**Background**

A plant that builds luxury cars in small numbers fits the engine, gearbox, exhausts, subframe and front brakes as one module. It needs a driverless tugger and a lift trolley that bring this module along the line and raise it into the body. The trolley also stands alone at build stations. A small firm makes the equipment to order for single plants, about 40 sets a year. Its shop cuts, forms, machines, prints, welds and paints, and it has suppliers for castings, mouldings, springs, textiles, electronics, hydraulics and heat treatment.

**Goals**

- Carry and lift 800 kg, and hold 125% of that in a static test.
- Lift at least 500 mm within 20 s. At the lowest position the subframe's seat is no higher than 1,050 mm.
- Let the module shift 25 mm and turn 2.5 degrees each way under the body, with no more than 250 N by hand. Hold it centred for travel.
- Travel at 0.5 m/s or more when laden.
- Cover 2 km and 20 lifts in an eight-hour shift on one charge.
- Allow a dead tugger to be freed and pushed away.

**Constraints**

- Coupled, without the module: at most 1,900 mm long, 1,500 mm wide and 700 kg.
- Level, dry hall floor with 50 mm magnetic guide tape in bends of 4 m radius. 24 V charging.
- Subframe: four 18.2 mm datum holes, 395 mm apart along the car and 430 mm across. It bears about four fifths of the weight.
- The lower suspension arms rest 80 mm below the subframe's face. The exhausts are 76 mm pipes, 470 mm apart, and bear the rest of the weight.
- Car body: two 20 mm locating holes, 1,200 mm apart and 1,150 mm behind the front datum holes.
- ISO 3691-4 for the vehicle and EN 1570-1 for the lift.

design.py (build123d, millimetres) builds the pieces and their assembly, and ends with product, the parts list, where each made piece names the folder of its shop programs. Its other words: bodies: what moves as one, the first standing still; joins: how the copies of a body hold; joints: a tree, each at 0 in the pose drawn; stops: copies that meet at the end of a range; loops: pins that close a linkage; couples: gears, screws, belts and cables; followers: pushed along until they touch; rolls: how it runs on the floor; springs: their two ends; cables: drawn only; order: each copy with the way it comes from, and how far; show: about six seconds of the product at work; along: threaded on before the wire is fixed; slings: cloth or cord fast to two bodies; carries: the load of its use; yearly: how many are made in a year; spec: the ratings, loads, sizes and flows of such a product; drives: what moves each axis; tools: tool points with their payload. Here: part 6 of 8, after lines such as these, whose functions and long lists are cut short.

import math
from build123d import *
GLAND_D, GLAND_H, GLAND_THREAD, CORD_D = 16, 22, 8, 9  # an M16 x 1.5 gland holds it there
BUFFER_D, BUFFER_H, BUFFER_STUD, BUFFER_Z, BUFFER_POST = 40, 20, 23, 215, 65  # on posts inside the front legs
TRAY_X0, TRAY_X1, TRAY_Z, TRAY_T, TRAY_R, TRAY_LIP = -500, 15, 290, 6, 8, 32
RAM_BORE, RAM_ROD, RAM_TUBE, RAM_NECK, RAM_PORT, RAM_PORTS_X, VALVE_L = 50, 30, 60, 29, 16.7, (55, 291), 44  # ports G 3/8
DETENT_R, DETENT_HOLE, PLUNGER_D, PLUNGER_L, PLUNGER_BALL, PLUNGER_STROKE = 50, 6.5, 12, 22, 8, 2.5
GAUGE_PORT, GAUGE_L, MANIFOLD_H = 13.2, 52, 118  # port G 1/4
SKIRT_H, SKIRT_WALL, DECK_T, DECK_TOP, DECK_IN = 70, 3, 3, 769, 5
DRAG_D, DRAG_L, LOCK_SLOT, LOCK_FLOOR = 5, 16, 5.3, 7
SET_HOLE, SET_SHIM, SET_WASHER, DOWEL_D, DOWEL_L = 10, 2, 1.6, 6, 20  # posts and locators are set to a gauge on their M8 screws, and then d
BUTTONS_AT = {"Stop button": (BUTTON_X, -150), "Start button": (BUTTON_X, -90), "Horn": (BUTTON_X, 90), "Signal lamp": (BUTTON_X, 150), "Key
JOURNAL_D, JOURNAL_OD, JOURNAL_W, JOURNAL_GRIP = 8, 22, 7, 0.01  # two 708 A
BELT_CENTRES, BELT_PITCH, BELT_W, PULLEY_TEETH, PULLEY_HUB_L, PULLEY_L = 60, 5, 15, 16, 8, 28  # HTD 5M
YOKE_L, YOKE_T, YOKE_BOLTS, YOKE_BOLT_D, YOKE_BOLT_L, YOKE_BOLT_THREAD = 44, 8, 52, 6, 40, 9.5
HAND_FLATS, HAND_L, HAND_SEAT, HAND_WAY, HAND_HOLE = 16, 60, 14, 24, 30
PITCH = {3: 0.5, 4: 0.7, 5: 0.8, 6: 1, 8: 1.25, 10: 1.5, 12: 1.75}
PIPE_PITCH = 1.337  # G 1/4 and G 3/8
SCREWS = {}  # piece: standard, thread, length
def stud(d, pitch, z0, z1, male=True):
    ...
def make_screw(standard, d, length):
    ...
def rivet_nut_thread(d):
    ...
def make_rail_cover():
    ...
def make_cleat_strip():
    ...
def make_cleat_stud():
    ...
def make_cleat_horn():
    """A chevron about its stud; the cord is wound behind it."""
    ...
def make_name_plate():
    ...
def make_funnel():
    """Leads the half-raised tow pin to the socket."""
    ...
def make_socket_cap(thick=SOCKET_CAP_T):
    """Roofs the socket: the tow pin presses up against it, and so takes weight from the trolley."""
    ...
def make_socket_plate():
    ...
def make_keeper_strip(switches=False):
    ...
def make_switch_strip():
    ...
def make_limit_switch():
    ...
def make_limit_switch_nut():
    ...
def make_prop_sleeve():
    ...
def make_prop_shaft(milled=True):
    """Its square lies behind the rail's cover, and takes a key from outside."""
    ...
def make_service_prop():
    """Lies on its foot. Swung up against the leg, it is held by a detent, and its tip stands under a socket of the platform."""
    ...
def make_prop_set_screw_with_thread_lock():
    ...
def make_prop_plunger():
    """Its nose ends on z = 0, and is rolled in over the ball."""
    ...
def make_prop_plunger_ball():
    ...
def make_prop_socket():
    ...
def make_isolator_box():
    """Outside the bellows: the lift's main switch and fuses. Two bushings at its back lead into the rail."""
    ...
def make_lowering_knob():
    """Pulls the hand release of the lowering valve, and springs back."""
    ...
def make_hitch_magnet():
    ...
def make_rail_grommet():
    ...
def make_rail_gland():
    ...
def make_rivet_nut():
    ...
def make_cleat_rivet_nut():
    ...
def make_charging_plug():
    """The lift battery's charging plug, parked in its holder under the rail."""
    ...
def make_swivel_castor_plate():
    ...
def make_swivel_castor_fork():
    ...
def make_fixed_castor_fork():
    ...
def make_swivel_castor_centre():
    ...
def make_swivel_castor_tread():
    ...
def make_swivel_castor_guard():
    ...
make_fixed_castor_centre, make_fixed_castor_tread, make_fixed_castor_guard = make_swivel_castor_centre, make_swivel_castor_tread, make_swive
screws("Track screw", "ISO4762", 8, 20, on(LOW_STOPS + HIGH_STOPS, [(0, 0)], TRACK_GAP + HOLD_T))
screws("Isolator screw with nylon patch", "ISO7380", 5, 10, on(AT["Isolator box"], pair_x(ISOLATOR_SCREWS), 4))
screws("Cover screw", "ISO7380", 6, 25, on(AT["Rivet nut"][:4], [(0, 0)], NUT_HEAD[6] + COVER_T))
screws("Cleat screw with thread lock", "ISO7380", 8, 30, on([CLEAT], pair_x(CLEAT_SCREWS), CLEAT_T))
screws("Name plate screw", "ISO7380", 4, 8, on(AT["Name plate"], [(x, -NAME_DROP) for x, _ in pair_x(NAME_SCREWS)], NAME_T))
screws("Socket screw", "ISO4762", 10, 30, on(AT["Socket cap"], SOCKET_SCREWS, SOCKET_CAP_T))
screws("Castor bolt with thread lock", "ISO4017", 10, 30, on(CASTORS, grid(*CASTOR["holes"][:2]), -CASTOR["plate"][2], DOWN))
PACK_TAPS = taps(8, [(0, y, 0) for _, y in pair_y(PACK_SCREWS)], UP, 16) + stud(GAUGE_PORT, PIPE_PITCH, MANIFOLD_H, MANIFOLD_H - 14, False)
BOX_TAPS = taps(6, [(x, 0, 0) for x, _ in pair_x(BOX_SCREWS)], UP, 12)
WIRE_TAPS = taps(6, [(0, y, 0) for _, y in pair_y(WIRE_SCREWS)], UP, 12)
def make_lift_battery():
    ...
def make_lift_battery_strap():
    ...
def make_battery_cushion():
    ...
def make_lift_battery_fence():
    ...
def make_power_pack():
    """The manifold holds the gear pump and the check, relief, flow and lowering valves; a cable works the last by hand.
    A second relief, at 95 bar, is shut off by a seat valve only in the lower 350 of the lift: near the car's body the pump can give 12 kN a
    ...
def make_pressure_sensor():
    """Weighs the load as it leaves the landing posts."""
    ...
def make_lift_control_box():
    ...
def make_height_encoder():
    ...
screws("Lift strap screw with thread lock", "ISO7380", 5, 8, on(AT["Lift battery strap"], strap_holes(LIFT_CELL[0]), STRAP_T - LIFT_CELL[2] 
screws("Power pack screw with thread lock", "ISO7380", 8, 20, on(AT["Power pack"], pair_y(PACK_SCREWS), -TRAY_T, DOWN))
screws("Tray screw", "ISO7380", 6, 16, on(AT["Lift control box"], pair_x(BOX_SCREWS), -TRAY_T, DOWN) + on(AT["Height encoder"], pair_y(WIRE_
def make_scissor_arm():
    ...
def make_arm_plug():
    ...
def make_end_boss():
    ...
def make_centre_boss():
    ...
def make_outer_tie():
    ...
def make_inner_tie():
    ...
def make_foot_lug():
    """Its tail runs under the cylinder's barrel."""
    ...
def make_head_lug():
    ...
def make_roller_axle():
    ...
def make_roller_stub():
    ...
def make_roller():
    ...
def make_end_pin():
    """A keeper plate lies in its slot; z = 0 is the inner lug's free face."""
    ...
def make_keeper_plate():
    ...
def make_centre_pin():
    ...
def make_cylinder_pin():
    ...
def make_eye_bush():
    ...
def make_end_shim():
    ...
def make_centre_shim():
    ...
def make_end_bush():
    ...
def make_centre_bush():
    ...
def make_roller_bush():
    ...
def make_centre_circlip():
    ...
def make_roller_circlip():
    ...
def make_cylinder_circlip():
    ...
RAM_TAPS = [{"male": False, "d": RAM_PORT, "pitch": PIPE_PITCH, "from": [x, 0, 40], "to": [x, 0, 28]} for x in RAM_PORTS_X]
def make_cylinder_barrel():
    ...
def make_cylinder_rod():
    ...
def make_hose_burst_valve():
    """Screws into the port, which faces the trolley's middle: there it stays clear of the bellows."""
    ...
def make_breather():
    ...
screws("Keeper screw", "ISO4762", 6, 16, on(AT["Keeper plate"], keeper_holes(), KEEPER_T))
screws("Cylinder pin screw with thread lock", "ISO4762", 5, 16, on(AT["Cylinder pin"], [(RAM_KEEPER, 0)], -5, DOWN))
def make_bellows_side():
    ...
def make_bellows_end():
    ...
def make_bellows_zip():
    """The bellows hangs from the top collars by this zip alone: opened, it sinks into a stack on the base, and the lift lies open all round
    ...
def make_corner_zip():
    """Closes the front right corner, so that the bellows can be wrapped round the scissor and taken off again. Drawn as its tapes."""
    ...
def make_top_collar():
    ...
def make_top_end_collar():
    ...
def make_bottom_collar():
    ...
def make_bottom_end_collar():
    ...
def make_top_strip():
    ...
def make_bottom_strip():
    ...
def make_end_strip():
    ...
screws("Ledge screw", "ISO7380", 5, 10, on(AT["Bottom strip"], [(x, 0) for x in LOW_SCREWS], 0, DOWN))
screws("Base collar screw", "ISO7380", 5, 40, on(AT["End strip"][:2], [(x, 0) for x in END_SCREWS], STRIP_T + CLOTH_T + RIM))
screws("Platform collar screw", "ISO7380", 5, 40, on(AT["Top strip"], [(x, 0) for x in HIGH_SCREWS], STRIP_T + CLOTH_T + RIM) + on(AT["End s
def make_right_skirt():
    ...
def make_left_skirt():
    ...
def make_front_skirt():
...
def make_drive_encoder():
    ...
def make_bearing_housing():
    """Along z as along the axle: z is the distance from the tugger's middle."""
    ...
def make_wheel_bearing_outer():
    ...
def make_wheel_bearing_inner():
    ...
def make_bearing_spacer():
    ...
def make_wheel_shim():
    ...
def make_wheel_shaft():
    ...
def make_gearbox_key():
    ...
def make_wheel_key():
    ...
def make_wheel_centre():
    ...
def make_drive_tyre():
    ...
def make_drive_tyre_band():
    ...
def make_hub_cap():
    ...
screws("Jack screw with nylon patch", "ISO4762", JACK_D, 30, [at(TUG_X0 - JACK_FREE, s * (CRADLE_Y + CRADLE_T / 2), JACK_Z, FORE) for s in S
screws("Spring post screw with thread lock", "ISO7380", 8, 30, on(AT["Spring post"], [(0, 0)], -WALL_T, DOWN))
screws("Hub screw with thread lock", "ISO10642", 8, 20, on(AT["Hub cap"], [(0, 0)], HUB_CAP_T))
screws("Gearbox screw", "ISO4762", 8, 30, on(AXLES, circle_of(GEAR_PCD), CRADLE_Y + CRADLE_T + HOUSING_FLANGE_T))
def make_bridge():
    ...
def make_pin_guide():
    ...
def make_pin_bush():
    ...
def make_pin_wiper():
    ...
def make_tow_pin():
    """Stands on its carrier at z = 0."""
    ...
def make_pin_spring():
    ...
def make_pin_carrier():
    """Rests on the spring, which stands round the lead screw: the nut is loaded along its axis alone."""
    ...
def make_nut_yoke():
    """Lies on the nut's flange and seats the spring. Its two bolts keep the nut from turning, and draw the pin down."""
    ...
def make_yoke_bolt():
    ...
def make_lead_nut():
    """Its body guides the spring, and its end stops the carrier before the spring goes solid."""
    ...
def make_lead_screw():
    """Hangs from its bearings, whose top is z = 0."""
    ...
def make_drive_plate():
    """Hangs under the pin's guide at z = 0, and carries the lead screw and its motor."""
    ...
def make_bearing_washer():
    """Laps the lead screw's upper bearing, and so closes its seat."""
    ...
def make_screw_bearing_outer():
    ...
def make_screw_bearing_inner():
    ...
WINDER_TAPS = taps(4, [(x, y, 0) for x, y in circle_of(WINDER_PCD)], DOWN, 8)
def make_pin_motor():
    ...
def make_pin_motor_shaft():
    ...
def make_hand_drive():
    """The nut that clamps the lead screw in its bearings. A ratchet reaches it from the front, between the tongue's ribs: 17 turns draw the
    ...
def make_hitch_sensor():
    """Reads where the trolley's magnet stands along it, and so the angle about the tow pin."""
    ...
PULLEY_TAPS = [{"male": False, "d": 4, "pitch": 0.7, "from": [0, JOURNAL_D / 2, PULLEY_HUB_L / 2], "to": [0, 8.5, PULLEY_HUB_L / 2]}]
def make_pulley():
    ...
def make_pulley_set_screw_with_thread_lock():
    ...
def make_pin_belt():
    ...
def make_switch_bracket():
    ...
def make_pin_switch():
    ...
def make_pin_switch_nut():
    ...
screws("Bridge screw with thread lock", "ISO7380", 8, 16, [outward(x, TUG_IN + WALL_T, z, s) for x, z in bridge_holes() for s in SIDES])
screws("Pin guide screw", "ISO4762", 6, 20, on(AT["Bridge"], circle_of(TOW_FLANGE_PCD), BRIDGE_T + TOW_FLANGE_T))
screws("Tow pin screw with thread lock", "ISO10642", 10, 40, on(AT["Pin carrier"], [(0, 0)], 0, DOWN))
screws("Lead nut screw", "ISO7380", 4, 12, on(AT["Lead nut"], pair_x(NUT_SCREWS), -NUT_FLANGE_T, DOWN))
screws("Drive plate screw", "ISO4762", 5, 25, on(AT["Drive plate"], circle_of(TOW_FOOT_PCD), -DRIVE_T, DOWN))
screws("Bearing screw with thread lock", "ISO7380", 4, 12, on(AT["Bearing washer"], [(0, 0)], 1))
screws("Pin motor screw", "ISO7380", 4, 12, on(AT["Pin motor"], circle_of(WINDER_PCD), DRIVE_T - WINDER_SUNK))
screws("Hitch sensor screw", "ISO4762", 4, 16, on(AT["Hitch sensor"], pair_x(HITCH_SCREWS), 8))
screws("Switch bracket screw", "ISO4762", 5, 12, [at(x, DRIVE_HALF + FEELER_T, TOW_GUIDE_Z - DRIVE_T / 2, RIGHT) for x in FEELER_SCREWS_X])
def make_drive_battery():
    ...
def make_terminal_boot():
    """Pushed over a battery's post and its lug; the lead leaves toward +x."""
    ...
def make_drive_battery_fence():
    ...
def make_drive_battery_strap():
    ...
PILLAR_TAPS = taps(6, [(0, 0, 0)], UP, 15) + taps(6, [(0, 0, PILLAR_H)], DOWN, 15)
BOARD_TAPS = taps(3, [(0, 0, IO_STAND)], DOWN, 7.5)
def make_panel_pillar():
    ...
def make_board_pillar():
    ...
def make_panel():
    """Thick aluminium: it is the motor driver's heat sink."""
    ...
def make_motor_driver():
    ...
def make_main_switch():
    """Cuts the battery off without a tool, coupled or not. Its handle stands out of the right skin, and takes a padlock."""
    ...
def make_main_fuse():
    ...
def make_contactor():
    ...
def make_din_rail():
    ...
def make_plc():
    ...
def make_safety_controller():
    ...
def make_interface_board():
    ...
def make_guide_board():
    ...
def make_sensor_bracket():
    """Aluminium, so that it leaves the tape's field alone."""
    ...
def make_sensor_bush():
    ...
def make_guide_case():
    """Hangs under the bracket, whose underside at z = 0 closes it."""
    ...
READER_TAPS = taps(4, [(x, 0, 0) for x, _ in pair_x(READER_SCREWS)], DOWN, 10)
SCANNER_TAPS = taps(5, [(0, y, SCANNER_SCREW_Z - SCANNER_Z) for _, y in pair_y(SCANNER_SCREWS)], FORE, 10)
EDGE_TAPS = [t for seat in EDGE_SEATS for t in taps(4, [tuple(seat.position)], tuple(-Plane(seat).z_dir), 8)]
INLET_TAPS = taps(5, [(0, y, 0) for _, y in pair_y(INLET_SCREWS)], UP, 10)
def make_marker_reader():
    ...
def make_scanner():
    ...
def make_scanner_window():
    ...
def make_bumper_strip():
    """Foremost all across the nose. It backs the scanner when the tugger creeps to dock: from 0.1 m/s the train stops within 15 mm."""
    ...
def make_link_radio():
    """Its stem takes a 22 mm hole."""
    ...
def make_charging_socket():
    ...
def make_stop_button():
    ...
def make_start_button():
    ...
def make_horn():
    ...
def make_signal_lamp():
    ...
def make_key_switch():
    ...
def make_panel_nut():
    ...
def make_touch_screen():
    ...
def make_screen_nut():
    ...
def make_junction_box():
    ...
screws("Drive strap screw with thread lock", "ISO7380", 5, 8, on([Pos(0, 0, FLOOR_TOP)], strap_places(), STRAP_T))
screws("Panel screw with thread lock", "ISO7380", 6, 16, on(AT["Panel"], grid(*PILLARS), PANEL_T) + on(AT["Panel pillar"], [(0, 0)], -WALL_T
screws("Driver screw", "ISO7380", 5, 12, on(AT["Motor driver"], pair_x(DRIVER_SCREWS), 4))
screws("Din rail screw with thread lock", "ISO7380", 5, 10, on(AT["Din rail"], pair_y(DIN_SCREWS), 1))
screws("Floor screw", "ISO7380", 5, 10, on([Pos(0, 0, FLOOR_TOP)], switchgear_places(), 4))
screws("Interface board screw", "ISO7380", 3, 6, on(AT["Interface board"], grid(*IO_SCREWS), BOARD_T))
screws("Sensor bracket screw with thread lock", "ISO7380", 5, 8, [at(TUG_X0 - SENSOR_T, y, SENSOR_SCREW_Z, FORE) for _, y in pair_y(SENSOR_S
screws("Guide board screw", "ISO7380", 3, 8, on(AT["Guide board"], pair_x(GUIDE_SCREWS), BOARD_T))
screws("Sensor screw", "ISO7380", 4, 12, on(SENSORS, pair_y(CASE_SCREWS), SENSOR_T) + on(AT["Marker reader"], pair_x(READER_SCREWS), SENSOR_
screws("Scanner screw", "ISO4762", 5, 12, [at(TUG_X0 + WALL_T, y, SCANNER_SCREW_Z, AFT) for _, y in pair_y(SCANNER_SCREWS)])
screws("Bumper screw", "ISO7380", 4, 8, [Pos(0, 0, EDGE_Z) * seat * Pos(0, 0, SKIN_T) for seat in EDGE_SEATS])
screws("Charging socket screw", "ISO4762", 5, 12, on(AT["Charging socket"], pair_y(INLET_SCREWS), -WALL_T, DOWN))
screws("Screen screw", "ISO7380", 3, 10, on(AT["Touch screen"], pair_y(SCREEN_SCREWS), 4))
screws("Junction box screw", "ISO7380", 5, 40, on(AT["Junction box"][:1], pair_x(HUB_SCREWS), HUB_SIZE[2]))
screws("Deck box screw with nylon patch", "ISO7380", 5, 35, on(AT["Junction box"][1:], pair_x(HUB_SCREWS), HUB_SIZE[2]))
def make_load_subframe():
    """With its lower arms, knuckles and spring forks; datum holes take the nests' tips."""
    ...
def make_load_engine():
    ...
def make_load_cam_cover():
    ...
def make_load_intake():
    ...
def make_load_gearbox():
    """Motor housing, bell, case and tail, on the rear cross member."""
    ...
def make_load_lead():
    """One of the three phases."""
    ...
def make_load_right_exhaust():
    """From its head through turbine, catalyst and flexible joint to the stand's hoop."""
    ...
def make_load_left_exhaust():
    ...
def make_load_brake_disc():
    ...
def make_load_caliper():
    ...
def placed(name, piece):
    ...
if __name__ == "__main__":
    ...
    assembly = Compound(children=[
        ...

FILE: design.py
        *placed("Switch strip", make_switch_strip()),  # Switch strip
        *placed("Keeper strip", make_keeper_strip()),  # Keeper strip
        *placed("Track screw", make_screw(*SCREWS["Track screw"])),  # Track screw
        *placed("Limit switch", make_limit_switch()),  # Limit switch
        *placed("Limit switch nut", make_limit_switch_nut()),  # Limit switch nut
        *placed("Prop sleeve", make_prop_sleeve()),  # Prop sleeve
        *placed("Prop shaft", make_prop_shaft()),  # Prop shaft
        *placed("Service prop", make_service_prop()),  # Service prop
        *placed("Prop set screw with thread lock", make_prop_set_screw_with_thread_lock()),  # Prop set screw with thread lock
        *placed("Prop plunger", make_prop_plunger()),  # Prop plunger
        *placed("Prop plunger ball", make_prop_plunger_ball()),  # Prop plunger ball
        *placed("Isolator box", make_isolator_box()),  # Isolator box
        *placed("Isolator screw with nylon patch", make_screw(*SCREWS["Isolator screw with nylon patch"])),  # Isolator screw with nylon patch
        *placed("Lowering knob", make_lowering_knob()),  # Lowering knob
        *placed("Hitch magnet", make_hitch_magnet()),  # Hitch magnet
        *placed("Rail cover", make_rail_cover()),  # Rail cover
        *placed("Rivet nut", make_rivet_nut()),  # Rivet nut
        *placed("Cover screw", make_screw(*SCREWS["Cover screw"])),  # Cover screw

        *placed("Cleat strip", make_cleat_strip()),  # Cleat strip
        *placed("Cleat stud", make_cleat_stud()),  # Cleat stud
        *placed("Cleat horn", make_cleat_horn()),  # Cleat horn
        *placed("Cleat rivet nut", make_cleat_rivet_nut()),  # Cleat rivet nut
        *placed("Cleat screw with thread lock", make_screw(*SCREWS["Cleat screw with thread lock"])),  # Cleat screw with thread lock
        *placed("Name plate", make_name_plate()),  # Name plate
        *placed("Name plate screw", make_screw(*SCREWS["Name plate screw"])),  # Name plate screw
        *placed("Rail gland", make_rail_gland()),  # Rail gland
        *placed("Rail grommet", make_rail_grommet()),  # Rail grommet
        *placed("Charging plug", make_charging_plug()),  # Charging plug
        *placed("Funnel", make_funnel()),  # Funnel
        *placed("Socket plate", make_socket_plate()),  # Socket plate
        *placed("Socket cap", make_socket_cap()),  # Socket cap
        *placed("Socket screw", make_screw(*SCREWS["Socket screw"])),  # Socket screw
        *placed("Swivel castor plate", make_swivel_castor_plate()),  # Swivel castor plate
        *placed("Swivel castor fork", make_swivel_castor_fork()),  # Swivel castor fork
        *placed("Swivel castor centre", make_swivel_castor_centre()),  # Swivel castor centre
        *placed("Swivel castor tread", make_swivel_castor_tread()),  # Swivel castor tread
        *placed("Swivel castor guard", make_swivel_castor_guard()),  # Swivel castor guard
        *placed("Fixed castor guard", make_fixed_castor_guard()),  # Fixed castor guard
        *placed("Fixed castor fork", make_fixed_castor_fork()),  # Fixed castor fork
        *placed("Fixed castor centre", make_fixed_castor_centre()),  # Fixed castor centre
        *placed("Fixed castor tread", make_fixed_castor_tread()),  # Fixed castor tread
        *placed("Castor bolt with thread lock", make_screw(*SCREWS["Castor bolt with thread lock"])),  # Castor bolt with thread lock
        *placed("Lift battery", make_lift_battery()),  # Lift battery
        *placed("Lift battery fence", make_lift_battery_fence()),  # Lift battery fence
        *placed("Lift battery strap", make_lift_battery_strap()),  # Lift battery strap
        *placed("Lift strap screw with thread lock", make_screw(*SCREWS["Lift strap screw with thread lock"])),  # Lift strap screw with thread lock
        *placed("Power pack", make_power_pack()),  # Power pack
        *placed("Pressure sensor", make_pressure_sensor()),  # Pressure sensor
        *placed("Power pack screw with thread lock", make_screw(*SCREWS["Power pack screw with thread lock"])),  # Power pack screw with thread lock
        *placed("Lift control box", make_lift_control_box()),  # Lift control box
        *placed("Height encoder", make_height_encoder()),  # Height encoder
        *placed("Tray screw", make_screw(*SCREWS["Tray screw"])),  # Tray screw
        *placed("Scissor arm", make_scissor_arm()),  # Scissor arm
        *placed("Arm plug", make_arm_plug()),  # Arm plug
        *placed("End boss", make_end_boss()),  # End boss
        *placed("Centre boss", make_centre_boss()),  # Centre boss
        *placed("End bush", make_end_bush()),  # End bush
        *placed("Centre bush", make_centre_bush()),  # Centre bush
        *placed("Outer tie", make_outer_tie()),  # Outer tie
        *placed("Inner tie", make_inner_tie()),  # Inner tie
        *placed("Foot lug", make_foot_lug()),  # Foot lug
        *placed("Head lug", make_head_lug()),  # Head lug
        *placed("Roller axle", make_roller_axle()),  # Roller axle
        *placed("Roller stub", make_roller_stub()),  # Roller stub
        *placed("Roller", make_roller()),  # Roller
        *placed("Roller bush", make_roller_bush()),  # Roller bush
        *placed("Roller circlip", make_roller_circlip()),  # Roller circlip
        *placed("Centre pin", make_centre_pin()),  # Centre pin
        *placed("Centre circlip", make_centre_circlip()),  # Centre circlip
        *placed("End pin", make_end_pin()),  # End pin
        *placed("End shim", make_end_shim()),  # End shim
        *placed("Centre shim", make_centre_shim()),  # Centre shim
        *placed("Keeper plate", make_keeper_plate()),  # Keeper plate
        *placed("Keeper screw", make_screw(*SCREWS["Keeper screw"])),  # Keeper screw
        *placed("Cylinder pin", make_cylinder_pin()),  # Cylinder pin
        *placed("Cylinder circlip", make_cylinder_circlip()),  # Cylinder circlip
        *placed("Cylinder pin screw with thread lock", make_screw(*SCREWS["Cylinder pin screw with thread lock"])),  # Cylinder pin screw with thread lock
        *placed("Eye bush", make_eye_bush()),  # Eye bush
        *placed("Cylinder barrel", make_cylinder_barrel()),  # Cylinder barrel
        *placed("Cylinder rod", make_cylinder_rod()),  # Cylinder rod
        *placed("Hose burst valve", make_hose_burst_valve()),  # Hose burst valve
        *placed("Breather", make_breather()),  # Breather
        *placed("Bellows side", make_bellows_side()),  # Bellows side
        *placed("Bellows end", make_bellows_end()),  # Bellows end
        *placed("Bellows zip", make_bellows_zip()),  # Bellows zip
        *placed("Corner zip", make_corner_zip()),  # Corner zip
        *placed("Top strip", make_top_strip()),  # Top strip
        *placed("Bottom strip", make_bottom_strip()),  # Bottom strip
        *placed("End strip", make_end_strip()),  # End strip
        *placed("Top collar", make_top_collar()),  # Top collar
        *placed("Bottom collar", make_bottom_collar()),  # Bottom collar
        *placed("Bottom end collar", make_bottom_end_collar()),  # Bottom end collar
        *placed("Top end collar", make_top_end_collar()),  # Top end collar
        *placed("Ledge screw", make_screw(*SCREWS["Ledge screw"])),  # Ledge screw
        *placed("Base collar screw", make_screw(*SCREWS["Base collar screw"])),  # Base collar screw
        *placed("Platform collar screw", make_screw(*SCREWS["Platform collar screw"])),  # Platform collar screw
        *placed("Left skirt", make_left_skirt()),  # Left skirt
        *placed("Right skirt", make_right_skirt()),  # Right skirt
        *placed("Front skirt", make_front_skirt()),  # Front skirt
        *placed("Rear skirt", make_rear_skirt()),  # Rear skirt
        *placed("Deck", make_deck()),  # Deck
        *placed("Wire end", make_wire_end()),  # Wire end
        *placed("Stringer", make_stringer()),  # Stringer
        *placed("Joist", make_joist()),  # Joist
        *placed("Joist plug", make_joist_plug()),  # Joist plug
        *placed("Platform lug", make_platform_lug()),  # Platform lug
        *placed("Prop socket", make_prop_socket()),  # Prop socket
        *placed("Lock tab", make_lock_tab()),  # Lock tab
        *placed("Lock guide tab", make_lock_guide_tab()),  # Lock guide tab
        *placed("Lock socket", make_lock_socket()),  # Lock socket
        *placed("Lock guide boss", make_lock_guide_boss()),  # Lock guide boss
        *placed("Lock pin", make_lock_pin()),  # Lock pin
        *placed("Drag screw", make_drag_screw()),  # Drag screw
        *placed("Holster back", make_holster_back()),  # Holster back
        *placed("Holster cheek", make_holster_cheek()),  # Holster cheek
        *placed("Holster screw with thread lock", make_screw(*SCREWS["Holster screw with thread lock"])),  # Holster screw with thread lock
        *placed("Pendant", make_pendant()),  # Pendant
        *placed("Pendant up key", make_pendant_up_key()),  # Pendant up key
        *placed("Pendant down key", make_pendant_down_key()),  # Pendant down key
        *placed("Pendant stop key", make_pendant_stop_key()),  # Pendant stop key
        *placed("Cord clamp", make_cord_clamp()),  # Cord clamp
        *placed("Clamp screw", make_screw(*SCREWS["Clamp screw"])),  # Clamp screw
        *placed("Button station", make_button_station()),  # Button station
        *placed("Button station cover", make_button_station_cover()),  # Button station cover
        *placed("Stop station", make_stop_station()),  # Stop station
        *placed("Stop station button", make_stop_station_button()),  # Stop station button
        *placed("Skirt bush", make_skirt_bush()),  # Skirt bush
        *placed("Station screw with nylon patch", make_screw(*SCREWS["Station screw with nylon patch"])),  # Station screw with nylon patch
        *placed("Ball pad", make_ball_pad()),  # Ball pad
        *placed("Pad shim", make_pad_shim()),  # Pad shim
        *placed("Pad screw", make_screw(*SCREWS["Pad screw"])),  # Pad screw
        *placed("Ball unit", make_ball_unit()),  # Ball unit
        *placed("Ball unit ball", make_ball_unit_ball()),  # Ball unit ball
        *placed("Ball unit screw", make_screw(*SCREWS["Ball unit screw"])),  # Ball unit screw
        *placed("Slide guide", make_slide_guide()),  # Slide guide
        *placed("Limit ring", make_limit_ring()),  # Limit ring
        *placed("Cross slide", make_cross_slide()),  # Cross slide
        *placed("Slide block", make_slide_block()),  # Slide block
        *placed("Slide keeper", make_slide_keeper()),  # Slide keeper
        *placed("Slide screw", make_screw(*SCREWS["Slide screw"])),  # Slide screw
        *placed("Float stud", make_float_stud()),  # Float stud
        *placed("Float peg", make_float_peg()),  # Float peg
        *placed("Hold down disc", make_hold_down_disc()),  # Hold down disc
        *placed("Disc screw with thread lock", make_screw(*SCREWS["Disc screw with thread lock"])),  # Disc screw with thread lock
        *placed("Fixture rail", make_fixture_rail()),  # Fixture rail
        *placed("Fixture bin rail", make_fixture_bin_rail()),  # Fixture bin rail
        *placed("Fixture front", make_fixture_front()),  # Fixture front
        *placed("Fixture rear", make_fixture_rear()),  # Fixture rear
        *placed("Fixture cheek", make_fixture_cheek()),  # Fixture cheek
        *placed("Tube cap", make_tube_cap()),  # Tube cap
        *placed("Fixture cross tube", make_fixture_cross_tube()),  # Fixture cross tube
        *placed("Side block", make_side_block()),  # Side block
        *placed("Ear stub", make_ear_stub()),  # Ear stub
        *placed("Ear web", make_ear_web()),  # Ear web
        *placed("Ear plate", make_ear_plate()),  # Ear plate
        *placed("Ear rib", make_ear_rib()),  # Ear rib
        *placed("Shelf", make_shelf()),  # Shelf
        *placed("Shelf rib", make_shelf_rib()),  # Shelf rib
        *placed("Arm support", make_arm_support()),  # Arm support
        *placed("Support screw", make_screw(*SCREWS["Support screw"])),  # Support screw
        *placed("Post seat", make_post_seat()),  # Post seat
        *placed("Post", make_post()),  # Post
        *placed("Post nest", make_post_nest()),  # Post nest
        *placed("Blade nest", make_blade_nest()),  # Blade nest
        *placed("Post rest", make_post_rest()),  # Post rest
        *placed("Post shim", make_post_shim()),  # Post shim
        *placed("Setting washer", make_setting_washer()),  # Setting washer
        *placed("Dowel", make_dowel()),  # Dowel
        *placed("Post screw", make_screw(*SCREWS["Post screw"])),  # Post screw
        *placed("Stand seat", make_stand_seat()),  # Stand seat
        *placed("Stand base", make_stand_base()),  # Stand base
        *placed("Stand upright", make_stand_upright()),  # Stand upright
        *placed("Stand gusset", make_stand_gusset()),  # Stand gusset
        *placed("Stand saddle", make_stand_saddle()),  # Stand saddle
        *placed("Stand hoop", make_stand_hoop()),  # Stand hoop
        *placed("Stand screw with thread lock", make_screw(*SCREWS["Stand screw with thread lock"])),  # Stand screw with thread lock
        *placed("Locator sleeve", make_locator_sleeve()),  # Locator sleeve
        *placed("Locator spring", make_locator_spring()),  # Locator spring
        *placed("Locator cup", make_locator_cup()),  # Locator cup
        *placed("Locator flange", make_locator_flange()),  # Locator flange
        *placed("Locator bush", make_locator_bush()),  # Locator bush
        *placed("Locator rod", make_locator_rod()),  # Locator rod
        *placed("Locator piston", make_locator_piston()),  # Locator piston
        *placed("Locator screw", make_screw(*SCREWS["Locator screw"])),  # Locator screw
        *placed("Guide screw with thread lock", make_screw(*SCREWS["Guide screw with thread lock"])),  # Guide screw with thread lock
        *placed("Cup screw with thread lock", make_screw(*SCREWS["Cup screw with thread lock"])),  # Cup screw with thread lock
        *placed("Parts bin", make_parts_bin()),  # Parts bin
        *placed("Bin rivet nut", make_bin_rivet_nut()),  # Bin rivet nut
        *placed("Bin screw", make_screw(*SCREWS["Bin screw"])),  # Bin screw
        *placed("Floor", make_floor()),  # Floor
        *placed("Floor rib", make_floor_rib()),  # Floor rib
        *placed("Lid", make_lid()),  # Lid
        *placed("Chassis side", make_chassis_side()),  # Chassis side
        *placed("Side skin", make_side_skin()),  # Side skin
        *placed("Switch skin", make_switch_skin()),  # Switch skin
        *placed("Bulkhead", make_bulkhead()),  # Bulkhead
        *placed("Tail plate", make_tail_plate()),  # Tail plate
        *placed("Castor shelf", make_castor_shelf()),  # Castor shelf
        *placed("Lid tab", make_lid_tab()),  # Lid tab
        *placed("Lid rib", make_lid_rib()),  # Lid rib
        *placed("Lid liner", make_lid_liner()),  # Lid liner
        *placed("Lid plug", make_lid_plug()),  # Lid plug
        *placed("Ballast", make_ballast()),  # Ballast
        *placed("Ballast screw with thread lock", make_screw(*SCREWS["Ballast screw with thread lock"])),  # Ballast screw with thread lock
        *placed("Brow", make_brow()),  # Brow
        *placed("Chin", make_chin()),  # Chin
        *placed("Lid screw with thread lock", make_screw(*SCREWS["Lid screw with thread lock"])),  # Lid screw with thread lock
        *placed("Skin screw with thread lock", make_screw(*SCREWS["Skin screw with thread lock"])),  # Skin screw with thread lock
        *placed("Tugger castor plate", make_tugger_castor_plate()),  # Tugger castor plate
        *placed("Tugger castor fork", make_tugger_castor_fork()),  # Tugger castor fork
        *placed("Tugger castor centre", make_tugger_castor_centre()),  # Tugger castor centre
        *placed("Tugger castor tread", make_tugger_castor_tread()),  # Tugger castor tread
        *placed("Tugger castor bolt with thread lock", make_screw(*SCREWS["Tugger castor bolt with thread lock"])),  # Tugger castor bolt with thread lock
        *placed("Wall grommet", make_wall_grommet()),  # Wall grommet
        *placed("Cradle arm", make_cradle_arm()),  # Cradle arm
        *placed("Cradle bar", make_cradle_bar()),  # Cradle bar
        *placed("Cradle lug", make_cradle_lug()),  # Cradle lug
        *placed("Cradle bush", make_cradle_bush()),  # Cradle bush
        *placed("Cradle pivot", make_cradle_pivot()),  # Cradle pivot
        *placed("Cradle shim", make_cradle_shim()),  # Cradle shim
        *placed("Jack screw with nylon patch", make_screw(*SCREWS["Jack screw with nylon patch"])),  # Jack screw with nylon patch
        *placed("Spring post", make_spring_post()),  # Spring post
        *placed("Cradle spring", make_cradle_spring()),  # Cradle spring
        *placed("Spring post screw with thread lock", make_screw(*SCREWS["Spring post screw with thread lock"])),  # Spring post screw with thread lock
        *placed("Gearbox", make_gearbox()),  # Gearbox
        *placed("Drive motor", make_drive_motor()),  # Drive motor
        *placed("Drive rotor", make_drive_rotor()),  # Drive rotor
        *placed("Drive brake", make_drive_brake()),  # Drive brake
        *placed("Drive encoder", make_drive_encoder()),  # Drive encoder
        *placed("Worm wheel", make_worm_wheel()),  # Worm wheel
        *placed("Bearing housing", make_bearing_housing()),  # Bearing housing
        *placed("Wheel shaft", make_wheel_shaft()),  # Wheel shaft
        *placed("Wheel centre", make_wheel_centre()),  # Wheel centre
        *placed("Wheel bearing outer", make_wheel_bearing_outer()),  # Wheel bearing outer
        *placed("Wheel bearing inner", make_wheel_bearing_inner()),  # Wheel bearing inner
        *placed("Bearing spacer", make_bearing_spacer()),  # Bearing spacer
        *placed("Wheel shim", make_wheel_shim()),  # Wheel shim
        *placed("Gearbox key", make_gearbox_key()),  # Gearbox key
        *placed("Wheel key", make_wheel_key()),  # Wheel key
        *placed("Drive tyre", make_drive_tyre()),  # Drive tyre
        *placed("Drive tyre band", make_drive_tyre_band()),  # Drive tyre band
        *placed("Hub cap", make_hub_cap()),  # Hub cap
        *placed("Hub screw with thread lock", make_screw(*SCREWS["Hub screw with thread lock"])),  # Hub screw with thread lock
        *placed("Gearbox screw", make_screw(*SCREWS["Gearbox screw"])),  # Gearbox screw
        *placed("Bridge", make_bridge()),  # Bridge
        *placed("Bridge screw with thread lock", make_screw(*SCREWS["Bridge screw with thread lock"])),  # Bridge screw with thread lock
        *placed("Pin guide", make_pin_guide()),  # Pin guide
        *placed("Drive plate", make_drive_plate()),  # Drive plate
        *placed("Pin guide screw", make_screw(*SCREWS["Pin guide screw"])),  # Pin guide screw
        *placed("Pin bush", make_pin_bush()),  # Pin bush
        *placed("Pin wiper", make_pin_wiper()),  # Pin wiper
        *placed("Tow pin", make_tow_pin()),  # Tow pin
        *placed("Pin carrier", make_pin_carrier()),  # Pin carrier
        *placed("Tow pin screw with thread lock", make_screw(*SCREWS["Tow pin screw with thread lock"])),  # Tow pin screw with thread lock
        *placed("Nut yoke", make_nut_yoke()),  # Nut yoke
        *placed("Yoke bolt", make_yoke_bolt()),  # Yoke bolt
        *placed("Pin spring", make_pin_spring()),  # Pin spring
        *placed("Lead nut", make_lead_nut()),  # Lead nut
        *placed("Lead screw", make_lead_screw()),  # Lead screw
        *placed("Lead nut screw", make_screw(*SCREWS["Lead nut screw"])),  # Lead nut screw
        *placed("Drive plate screw", make_screw(*SCREWS["Drive plate screw"])),  # Drive plate screw
        *placed("Screw bearing outer", make_screw_bearing_outer()),  # Screw bearing outer
        *placed("Screw bearing inner", make_screw_bearing_inner()),  # Screw bearing inner
        *placed("Bearing washer", make_bearing_washer()),  # Bearing washer
        *placed("Bearing screw with thread lock", make_screw(*SCREWS["Bearing screw with thread lock"])),  # Bearing screw with thread lock
        *placed("Pin motor", make_pin_motor()),  # Pin motor
        *placed("Pin motor shaft", make_pin_motor_shaft()),  # Pin motor shaft
        *placed("Pin motor screw", make_screw(*SCREWS["Pin motor screw"])),  # Pin motor screw
        *placed("Pulley", make_pulley()),  # Pulley
        *placed("Hand drive", make_hand_drive()),  # Hand drive
        *placed("Hitch sensor", make_hitch_sensor()),  # Hitch sensor
        *placed("Hitch sensor screw", make_screw(*SCREWS["Hitch sensor screw"])),  # Hitch sensor screw
        *placed("Pulley set screw with thread lock", make_pulley_set_screw_with_thread_lock()),  # Pulley set screw with thread lock
        *placed("Pin belt", make_pin_belt()),  # Pin belt
        *placed("Switch bracket", make_switch_bracket()),  # Switch bracket
        *placed("Switch bracket screw", make_screw(*SCREWS["Switch bracket screw"])),  # Switch bracket screw
        *placed("Pin switch", make_pin_switch()),  # Pin switch
        *placed("Pin switch nut", make_pin_switch_nut()),  # Pin switch nut
        *placed("Drive battery", make_drive_battery()),  # Drive battery
        *placed("Terminal boot", make_terminal_boot()),  # Terminal boot
        *placed("Drive battery fence", make_drive_battery_fence()),  # Drive battery fence
        *placed("Drive battery strap", make_drive_battery_strap()),  # Drive battery strap
        *placed("Battery cushion", make_battery_cushion()),  # Battery cushion
        *placed("Drive strap screw with thread lock", make_screw(*SCREWS["Drive strap screw with thread lock"])),  # Drive strap screw with thread lock
        *placed("Panel pillar", make_panel_pillar()),  # Panel pillar
        *placed("Panel", make_panel()),  # Panel
        *placed("Panel screw with thread lock", make_screw(*SCREWS["Panel screw with thread lock"])),  # Panel screw with thread lock
        *placed("Motor driver", make_motor_driver()),  # Motor driver
        *placed("Din rail", make_din_rail()),  # Din rail
        *placed("Main fuse", make_main_fuse()),  # Main fuse
        *placed("Main switch", make_main_switch()),  # Main switch
        *placed("Contactor", make_contactor()),  # Contactor
        *placed("Driver screw", make_screw(*SCREWS["Driver screw"])),  # Driver screw
        *placed("Din rail screw with thread lock", make_screw(*SCREWS["Din rail screw with thread lock"])),  # Din rail screw with thread lock
        *placed("Floor screw", make_screw(*SCREWS["Floor screw"])),  # Floor screw
        *placed("PLC", make_plc()),  # PLC
        *placed("Safety controller", make_safety_controller()),  # Safety controller
        *placed("Board pillar", make_board_pillar()),  # Board pillar
        *placed("Interface board", make_interface_board()),  # Interface board
        *placed("Interface board screw", make_screw(*SCREWS["Interface board screw"])),  # Interface board screw
        *placed("Sensor bracket", make_sensor_bracket()),  # Sensor bracket
        *placed("Guide case", make_guide_case()),  # Guide case
        *placed("Sensor bracket screw with thread lock", make_screw(*SCREWS["Sensor bracket screw with thread lock"])),  # Sensor bracket screw with thread lock
        *placed("Guide board", make_guide_board()),  # Guide board
        *placed("Guide board screw", make_screw(*SCREWS["Guide board screw"])),  # Guide board screw
        *placed("Marker reader", make_marker_reader()),  # Marker reader
        *placed("Sensor bush", make_sensor_bush()),  # Sensor bush
        *placed("Sensor screw", make_screw(*SCREWS["Sensor screw"])),  # Sensor screw
        *placed("Scanner", make_scanner()),  # Scanner
        *placed("Scanner window", make_scanner_window()),  # Scanner window
        *placed("Scanner screw", make_screw(*SCREWS["Scanner screw"])),  # Scanner screw
        *placed("Bumper strip", make_bumper_strip()),  # Bumper strip
        *placed("Bumper screw", make_screw(*SCREWS["Bumper screw"])),  # Bumper screw
        *placed("Charging socket", make_charging_socket()),  # Charging socket
        *placed("Charging socket screw", make_screw(*SCREWS["Charging socket screw"])),  # Charging socket screw
        *placed("Stop button", make_stop_button()),  # Stop button
        *placed("Start button", make_start_button()),  # Start button
        *placed("Horn", make_horn()),  # Horn
        *placed("Signal lamp", make_signal_lamp()),  # Signal lamp
        *placed("Key switch", make_key_switch()),  # Key switch
        *placed("Panel nut", make_panel_nut()),  # Panel nut
        *placed("Touch screen", make_touch_screen()),  # Touch screen
        *placed("Screen screw", make_screw(*SCREWS["Screen screw"])),  # Screen screw
        *placed("Screen nut", make_screen_nut()),  # Screen nut
        *placed("Junction box", make_junction_box()),  # Junction box
        *placed("Junction box screw", make_screw(*SCREWS["Junction box screw"])),  # Junction box screw
        *placed("Deck box screw with nylon patch", make_screw(*SCREWS["Deck box screw with nylon patch"])),  # Deck box screw with nylon patch
        *placed("Link radio", make_link_radio()),  # Link radio
        *placed("Load subframe", make_load_subframe()),  # Load subframe
        *placed("Load engine", make_load_engine()),  # Load engine
        *placed("Load intake", make_load_intake()),  # Load intake
        *placed("Load gearbox", make_load_gearbox()),  # Load gearbox
        *placed("Load left exhaust", make_load_left_exhaust()),  # Load left exhaust
        *placed("Load right exhaust", make_load_right_exhaust()),  # Load right exhaust
        *placed("Load cam cover", make_load_cam_cover()),  # Load cam cover
        *placed("Load lead", make_load_lead()),  # Load lead
        *placed("Load brake disc", make_load_brake_disc()),  # Load brake disc
        *placed("Load caliper", make_load_caliper()),  # Load caliper
    ])


# ------------------------------------------------------------------ what the pieces are
YELLOW, LIME, BLACK, BRIGHT = "#e9de38 paint", "#a9c91e paint", "black paint", "bright steel"
S355, S235, HARD = "structural steel S355", "mild steel S235", "alloy steel 42CrMo4"
MADE = [
    (S355, YELLOW, "Front left leg, Tapped leg, Leg, Buffer post, Foot plate, Left rail, Right rail, Base end, Ledge, Base lug, Tray, Tongue rib, Lift battery fence, Track, Track stop, Landing post, Prop sleeve"),
    (S355, YELLOW, "Scissor arm, Arm plug, End boss, Centre boss, Outer tie, Inner tie, Foot lug, Head lug, Roller axle, Roller stub, Service prop"),
    (S355, YELLOW, "Left skirt, Right skirt, Front skirt, Rear skirt, Deck, Stringer, Joist, Joist plug, Platform lug, Prop socket, Lock tab, Lock socket, Lock guide tab, Lock guide boss, Slide guide, Limit ring"),
    (S355, YELLOW, "Fixture rail, Fixture bin rail, Fixture front, Fixture rear, Fixture cheek, Tube cap, Fixture cross tube, Side block, Float stud, Float peg"),
    (S355, YELLOW, "Ear stub, Ear web, Ear plate, Ear rib, Shelf, Shelf rib, Post seat, Stand seat"),
    (S355, YELLOW, "Stand base, Stand upright, Stand gusset, Stand saddle, Stand hoop, Funnel"),
    (S235, YELLOW, "Rail cover, Cleat strip, Cleat stud, Cleat horn, Holster back, Holster cheek"),
    (S235, LIME, "Floor, Floor rib, Chassis side, Bulkhead, Tail plate, Castor shelf, Lid tab, Lid rib, Cradle lug, Drive battery fence"),
    ("steel DC01", LIME, "Side skin, Switch skin, Lid, Brow, Chin"),
    (S355, BLACK, "Cradle arm, Cradle bar, Wheel centre"),
    (S235, BLACK, "Ballast"),
    (S235, "zinc steel", "Switch strip, Keeper strip, Keeper plate, Top strip, Bottom strip, End strip, Slide keeper, Hold down disc"),
    (S235, "zinc steel", "Lift battery strap, Drive battery strap, Bridge, Pin carrier, Nut yoke, Switch bracket, Spring post, Hub cap, Post, Hand drive"),
    (S355, "blackened steel", "Bearing housing, Bearing spacer, Pin guide, Locator cup"),
    ("steel C45", "blackened steel", "Arm support, Post nest, Blade nest, Post rest, Lock pin, Prop shaft, Wheel shaft"),
    (HARD, "blackened steel", "End pin, Centre pin, Cylinder pin, Tow pin, Roller"),
    ("hardened shaft steel", BRIGHT, "Locator rod"),
    ("wear steel 450 HB", "blackened steel", "Socket plate, Socket cap"),
    ("tool steel O1", "blackened steel", "Ball pad"),
    ("stainless steel 304", "stainless steel", "Locator sleeve, Locator flange, Pad shim, Post shim"),
    ("phosphor bronze", "bronze", "Locator piston"),
    ("cast iron", "cast iron", "Cross slide"),
    ("acetal (POM)", "black plastic", "Slide block, Guide case"),
    ("aluminium 5052-H32", "aluminium", "Sensor bracket, Name plate"),
    ("aluminium 6061-T6", "aluminium", "Drive plate, Panel"),
    ("spring steel", "blackened steel", "Cradle spring, Pin spring, Locator spring"),
    ("fabric", "#141414 fabric", "Bellows side, Bellows end, Top collar, Top end collar, Bottom collar, Bottom end collar"),
    ("rubber NBR", "black rubber", "Lid liner"),
    ("foam", "black foam", "Battery cushion"),
    ("FR4", "green plastic", "Guide board, Interface board"),
]

STANDARD = {
    "Screen nut": "ISO4032 M3", "Pulley set screw with thread lock": "ISO4026 M4x4",
    "Setting washer": "ISO7089 M8", "Dowel": f"ISO2338 {DOWEL_D}x{DOWEL_L}", "Prop set screw with thread lock": "ISO4026 M6x8",
    "Wheel bearing outer": "BEARING 6005", "Wheel bearing inner": "BEARING 6005",
    **{name: f"{standard} M{d}x{length}" for name, (standard, d, length) in SCREWS.items()},
}
ZINC, DARK, GREY = ("steel", "zinc steel"), ("ABS", "black plastic"), ("ABS", "light grey plastic")
CLIP, BUSH, TREAD = ("spring steel", "blackened steel"), ("steel", "bronze"), ("TPU", "#8a6236 plastic")
ALLOY, STEEL, RUBBER = ("aluminium", "aluminium"), ("steel", BRIGHT), ("rubber NBR", "black rubber")
GUARD, CENTRE = ("steel", "#6f6552 paint"), ("aluminium", "dark grey paint")
UNITS = {  # as sold: its pieces with material, finish and grams
    "swivel castor 125 x 50 with foot guard, polyurethane, ball bearings, 500 kg": {
        "Swivel castor plate": (*ZINC, 950), "Swivel castor fork": (*ZINC, 1150), "Swivel castor centre": (*CENTRE, 520), "Swivel castor tread": (*TREAD, 210), "Swivel castor guard": (*GUARD, 300)},
    "fixed castor 125 x 50 with foot guard and foot brake, polyurethane, ball bearings, 500 kg": {
        "Fixed castor fork": (*ZINC, 1650), "Fixed castor centre": (*CENTRE, 520), "Fixed castor tread": (*TREAD, 210), "Fixed castor guard": (*GUARD, 300)},
    "swivel castor 80 x 28, polyurethane, ball bearings, 150 kg": {
        "Tugger castor plate": (*ZINC, 330), "Tugger castor fork": (*ZINC, 370), "Tugger castor centre": (*CENTRE, 120), "Tugger castor tread": (*TREAD, 70)},
    "worm gearbox size 50, 50:1, with DC motor 24 V 350 W 3000 rpm, spring brake 3 N m and safety encoder": {
        "Gearbox": (*ALLOY, 2400), "Worm wheel": ("bronze", "bronze", 1100), "Drive motor": ("steel", BLACK, 2400), "Drive rotor": (*STEEL, 1500), "Drive brake": (*ZINC, 750), "Drive encoder": (*DARK, 80)},
    "planetary gear motor 42 mm, 24 V 35 W, 200 rpm, 1.5 N m": {"Pin motor": (*ZINC, 560), "Pin motor shaft": (*STEEL, 45)},
    "lead screw Tr12 x 3 with flanged bronze nut and stop collars": {"Lead screw": (*STEEL, 135), "Lead nut": ("bronze", "bronze", 160)},
    "angular contact ball bearing 708 A, 8 x 22 x 7, sealed": {"Screw bearing outer": (*STEEL, 8), "Screw bearing inner": (*STEEL, 4)},
    "hydraulic cylinder 50/30 x 200, eye ends bored 28 for bushes, 180 bar": {"Cylinder barrel": ("steel", BLACK, 4000), "Cylinder rod": ("steel", "chrome", 2700)},
    "hydraulic power pack 24 V 0.8 kW, 160 bar, with check, relief, flow and lowering valves, a switched 95 bar relief and a hand release": {"Power pack": ("steel", "dark grey paint", 7400)},
    "ball transfer unit 30 mm, flanged, 350 kg": {"Ball unit": (*ZINC, 200), "Ball unit ball": (*STEEL, 110)},
    "pendant with hold-to-run up and down keys and stop button, 24 V": {
        "Pendant": ("ABS", "#e9d61e plastic", 380), "Pendant up key": (*DARK, 4), "Pendant down key": ("ABS", "white plastic", 4), "Pendant stop key": ("ABS", "red plastic", 4)},
    "push-button station, one enabling button, 24 V": {"Button station": (*GREY, 70), "Button station cover": (*DARK, 80)},
    "emergency stop station, mushroom button with 2 NC, 24 V": {"Stop station": ("ABS", "#e9d61e plastic", 140), "Stop station button": ("ABS", "red plastic", 20)},
    "two-way safety radio 24 V 2 W with safe inputs and outputs, for a 22 mm hole": {"Link radio": (*DARK, 90)},
    "safety laser scanner 24 V 4 W, field to 3 m, four field sets": {"Scanner": ("aluminium", BLACK, 950), "Scanner window": ("PC", "black plastic", 200)},
    "sealed lead battery 12 V 55 Ah": {"Drive battery": (*DARK, 17500)},
    "sealed lead battery 12 V 26 Ah": {"Lift battery": (*DARK, 8200)},
    "lift control box 24 V with contactor and safety controller": {"Lift control box": (*GREY, 900)},
    "pressure sensor G1/4, 0 to 250 bar, two channels of 4 to 20 mA, 24 V": {"Pressure sensor": (*STEEL, 80)},
    "lockable battery main switch 100 A, foot mounted, with a rotary handle": {"Main switch": ("ABS", "red plastic", 420)},
    "insulating boot for a 16 mm battery post, rubber": {"Terminal boot": (*RUBBER, 4)},
    "lockable battery main switch 100 A in a box with a 60 A, a 7.5 A and a 3 A fuse": {"Isolator box": (*GREY, 380)},
    "pull knob M16 x 1.5 with return spring and push-pull cable": {"Lowering knob": ("steel", "red plastic", 70)},
    "ball plunger M12 x 22, slot, steel, 30 to 55 N": {"Prop plunger": ("steel", "blackened steel", 14.8), "Prop plunger ball": (*STEEL, 2.1)},
    "rubber buffer 40 x 20 with an M8 x 23 stud": {"Steering buffer": (*RUBBER, 55)},
    "spring reel with 1 m of wire and a cord hanger, 8 N, M8 stud": {"Cord reel": (*DARK, 90)},
    "cord clamp for 9 mm with flared mouths, polyamide": {"Cord clamp": ("PA6", "#e9de38 plastic", 15)},
    "open-end coil zip 6 mm, 4260 long": {"Bellows zip": ("PA6", "black plastic", 90)},
    "open-end coil zip 6 mm, 950 long": {"Corner zip": ("PA6", "black plastic", 20)},
    "magnetic position sensor 24 V, 100 mm, 0 to 10 V": {"Hitch sensor": (*DARK, 70)},
    "pot magnet 25 x 8 with an M5 stud": {"Hitch magnet": (*ZINC, 28)},
    "draw-wire encoder 1000 mm, 24 V": {"Height encoder": (*ALLOY, 220)},
    "inductive limit switch M12, 24 V": {"Limit switch": (*STEEL, 22)},
    "inductive limit switch M8, 24 V": {"Pin switch": (*STEEL, 8)},
    "set screw M5 x 16 with a nylon tip and a locking patch": {"Drag screw": ("steel", "blackened steel", 2)},
    "thin lock nut M12 x 1": {"Limit switch nut": (*ZINC, 4)},
    "thin lock nut M8 x 1": {"Pin switch nut": (*ZINC, 3)},
    "hose burst valve G3/8 in a straight housing": {"Hose burst valve": (*ZINC, 130)},
    "breather plug G3/8": {"Breather": ("brass", "brass", 40)},
    "charging plug 24 V 8 A with pilot contacts, in its parking holder M16 x 1.5": {"Charging plug": (*DARK, 30)},
    "charging socket 24 V 25 A with a pilot contact": {"Charging socket": (*DARK, 90)},
    "two-channel motor driver 24 V, 2 x 25 A, 50 A peak, with encoder inputs": {"Motor driver": (*ALLOY, 480)},
    "fuse block with a 60 A, a 25 A and a 7.5 A fuse and a minus stud": {"Main fuse": (*DARK, 70)},
    "contactor 24 V 80 A with a mirror contact": {"Contactor": (*DARK, 370)},
    "PLC 24 V, 14 digital and 2 analogue inputs, 10 outputs, serial port": {"PLC": (*GREY, 420)},
    "safety controller 24 V, PL e, with speed monitoring of two encoders, 20 safe inputs and 8 safe outputs": {"Safety controller": ("ABS", "yellow plastic", 330)},
    "top-hat rail 35 x 7.5 x 165": {"Din rail": (*ZINC, 55)},
    "magnetic marker reader 24 V": {"Marker reader": (*DARK, 40)},
    "safety bumper 30 x 40, mitred to 540, foam with two contacts": {"Bumper strip": ("rubber NBR", "#a9c91e rubber", 450)},
    "mushroom emergency stop 22 mm with enclosed contacts, 2 NC": {"Stop button": ("ABS", "red plastic", 50)},
    "push button 22 mm, 1 NO": {"Start button": (*DARK, 30)},
    "key switch 22 mm with enclosed contacts, 10 A, key free in both places": {"Key switch": ("zinc alloy", "chrome", 58)},
    "horn 22 mm, 24 V 30 mA": {"Horn": (*DARK, 25)},
    "signal lamp 22 mm, 24 V 20 mA": {"Signal lamp": ("PC", "orange plastic", 25)},
    "ring nut M22 x 1.5": {"Panel nut": (*DARK, 2)},
    "touch screen 3.5 inch, 24 V 3 W": {"Touch screen": (*DARK, 190)},
    "sensor junction box, 10 ports, 24 V": {"Junction box": (*DARK, 200)},
    "hexagon standoff M6 x 100, female at both ends, steel": {"Panel pillar": (*ZINC, 66)},
    "hexagon standoff M3 x 10, male and female": {"Board pillar": ("brass", "brass", 2)},
    "press-on tyre 180 x 45, polyurethane on a steel band, bore 150": {"Drive tyre": ("TPU", "black rubber", 310), "Drive tyre band": ("steel", BLACK, 680)},
    "timing pulley HTD 5M, 16 teeth, 15 mm belt, bore 8": {"Pulley": (*ALLOY, 24)},
    "timing belt HTD 5M, 15 wide, 200 long": {"Pin belt": (*RUBBER, 11)},
    "shoulder screw 12 x 16, M10, ISO 7379, 12.9": {"Cradle pivot": ("steel", "blackened steel", 38)},
    "shoulder screw 6 x 40, M5, ISO 7379, 12.9": {"Yoke bolt": ("steel", "blackened steel", 12)},
    "parallel key DIN6885 A 8 x 7 x 50": {"Gearbox key": (*STEEL, 21)},
    "parallel key DIN6885 A 8 x 7 x 20": {"Wheel key": (*STEEL, 8)},
    "shim ring 25 x 32 x 2": {"Wheel shim": (*STEEL, 5)},
    "pack of shim rings DIN 988 30 x 42, chosen from 0.5 to 4.5 thick": {"End shim": (*STEEL, 12)},
    "pack of shim rings DIN 988 35 x 45, chosen from 0.5 to 4.5 thick": {"Centre shim": (*STEEL, 11)},
    "pack of shim rings DIN 988 12 x 18, chosen from 0.5 to 4.5 thick": {"Cradle shim": (*STEEL, 2.4)},
    "flanged composite bush 30 x 34 x 16, flange 42": {"End bush": (*BUSH, 31)},
    "flanged composite bush 35 x 39 x 16, flange 47": {"Centre bush": (*BUSH, 36)},
    "flanged composite bush 25 x 28 x 11.5, flange 35": {"Roller bush": (*BUSH, 15)},
    "wrapped composite bush 12 x 14 x 10": {"Cradle bush": (*BUSH, 3)},
    "wrapped composite bush 25 x 28 x 25": {"Eye bush": (*BUSH, 23)},
    "sintered bronze bush 30 x 38 x 30": {"Pin bush": ("bronze", "bronze", 85)},
    "sintered bronze bush 25 x 32 x 25": {"Locator bush": ("bronze", "bronze", 52)},
    "wiper seal 30 x 38 x 5": {"Pin wiper": (*RUBBER, 3)},
    "shaft circlip DIN 471 25 x 1.2, groove 23.9 x 1.3": {"Roller circlip": (*CLIP, 2), "Cylinder circlip": (*CLIP, 2)},
    "shaft circlip DIN 471 35 x 1.5, groove 33 x 1.6": {"Centre circlip": (*CLIP, 4)},
    "rubber grommet for a 20 mm hole, bore 14": {"Rail grommet": (*RUBBER, 2)},
    "rubber grommet for a 25 mm hole, bore 19": {"Wall grommet": (*RUBBER, 3)},
    "rubber membrane grommet for a 30 mm hole, cross-slit": {"Lid plug": (*RUBBER, 4)},
    "push-in cable bush, nylon, 10 x 30": {"Skirt bush": ("PA6", "black plastic", 1.2)},
    "push-in cable bush, nylon, 10 x 3": {"Sensor bush": ("PA6", "black plastic", 0.3)},
    "blind rivet nut M5, flat head, sheet 3-5.5, steel": {"Bin rivet nut": (*ZINC, 2.4)},
    "blind rivet nut M6, flat head, sheet 3-5.5, steel": {"Rivet nut": (*ZINC, 4.7)},
    "blind rivet nut M8, flat head, sheet 3-5.5, steel": {"Cleat rivet nut": (*ZINC, 7)},
    "cable gland M16 x 1.5, cable 4.5 to 10 mm, nylon": {"Rail gland": ("PA6", "black plastic", 7)},
    "large washer M4, 12 x 1": {"Bearing washer": (*ZINC, 0.8)},
    "wire end M4 for a draw-wire encoder": {"Wire end": ("brass", "brass", 5)},
    "parts bin 175 x 105 x 85": {"Parts bin": ("PP", "#e08a1e plastic", 150)},
}
THREADS = {
    "Gearbox": GEAR_TAPS, "Pin motor": WINDER_TAPS, "Pulley": PULLEY_TAPS, "Cylinder barrel": RAM_TAPS, "Power pack": PACK_TAPS,
    "Lift control box": BOX_TAPS, "Height encoder": WIRE_TAPS, "Marker reader": READER_TAPS, "Scanner": SCANNER_TAPS, "Bumper strip": EDGE_TAPS, "Charging socket": INLET_TAPS,
    "Limit switch": stud(12, 1, 32, 0), "Pin switch": stud(8, 1, 22, 0), "Cradle pivot": stud(10, PITCH[10], 0, -16),
    "Limit switch nut": stud(12, 1, 0, 4, False), "Pin switch nut": stud(8, 1, 0, 4, False), "Drag screw": stud(DRAG_D, PITCH[DRAG_D], 0, -DRAG_L),
    "Hose burst valve": stud(RAM_PORT, PIPE_PITCH, 0, -10), "Breather": stud(RAM_PORT, PIPE_PITCH, 0, -10),
    "Panel pillar": PILLAR_TAPS, "Board pillar": stud(3, PITCH[3], 0, -6) + BOARD_TAPS,
    "Pressure sensor": stud(GAUGE_PORT, PIPE_PITCH, 0, -12), "Yoke bolt": stud(5, PITCH[5], 0, -YOKE_BOLT_THREAD), "Lead screw": stud(JOURNAL_D, PITCH[JOURNAL_D], PULLEY_L - 1, PULLEY_L + HAND_SEAT - 2),
    "Bin rivet nut": rivet_nut_thread(5), "Rivet nut": rivet_nut_thread(6), "Cleat rivet nut": rivet_nut_thread(8),
    **{name: stud(GLAND_D, 1.5, 0, -GLAND_THREAD) for name in ("Rail gland", "Charging plug", "Lowering knob")}, "Wire end": stud(4, PITCH[4], 0, -DECK_T),
    "Steering buffer": stud(8, PITCH[8], 0, -BUFFER_STUD), "Cord reel": stud(8, PITCH[8], 0, -10), "Hitch magnet": stud(5, PITCH[5], 0, -TRAY_T), "Prop plunger": stud(PLUNGER_D, PITCH[PLUNGER_D], 0, -PLUNGER_L),
    "Panel nut": stud(22, 1.5, 0, 6, False), **{name: stud(22, 1.5, 0, -16) for name in (*BUTTONS_AT, "Link radio")},
}
LOAD = {  # what the fixture carries: material, finish and grams
    "Load subframe": ("aluminium", "grey paint", 85000), "Load engine": ("aluminium", "dark grey paint", 235000), "Load gearbox": (*ALLOY, 165000),
    "Load cam cover": ("PA6", "black plastic", 4000), "Load intake": ("PA6", "black plastic", 12000), "Load lead": ("PVC", "#f0481c plastic", 900),
    "Load left exhaust": ("steel", "stainless steel", 19000), "Load right exhaust": ("steel", "stainless steel", 19000),
    "Load brake disc": (*STEEL, 21000), "Load caliper": ("aluminium", BLACK, 6000),
}
PIECES = {name: {"folder": name.lower().replace(" ", "_"), "material": material, "finish": finish} for material, finish, names in MADE for name in names.split(", ")}
PIECES.update({name: {"bought": sold} for name, sold in STANDARD.items()})
PIECES.update({name: {"bought": sold, "material": material, "finish": finish, "grams": grams} for sold, parts in UNITS.items() for name, (material, finish, grams) in parts.items()})
PIECES.update({name: {"bought": "front powertrain module of the car", "prop": True, "material": material, "finish": finish, "grams": grams} for name, (material, finish, grams) in LOAD.items()})
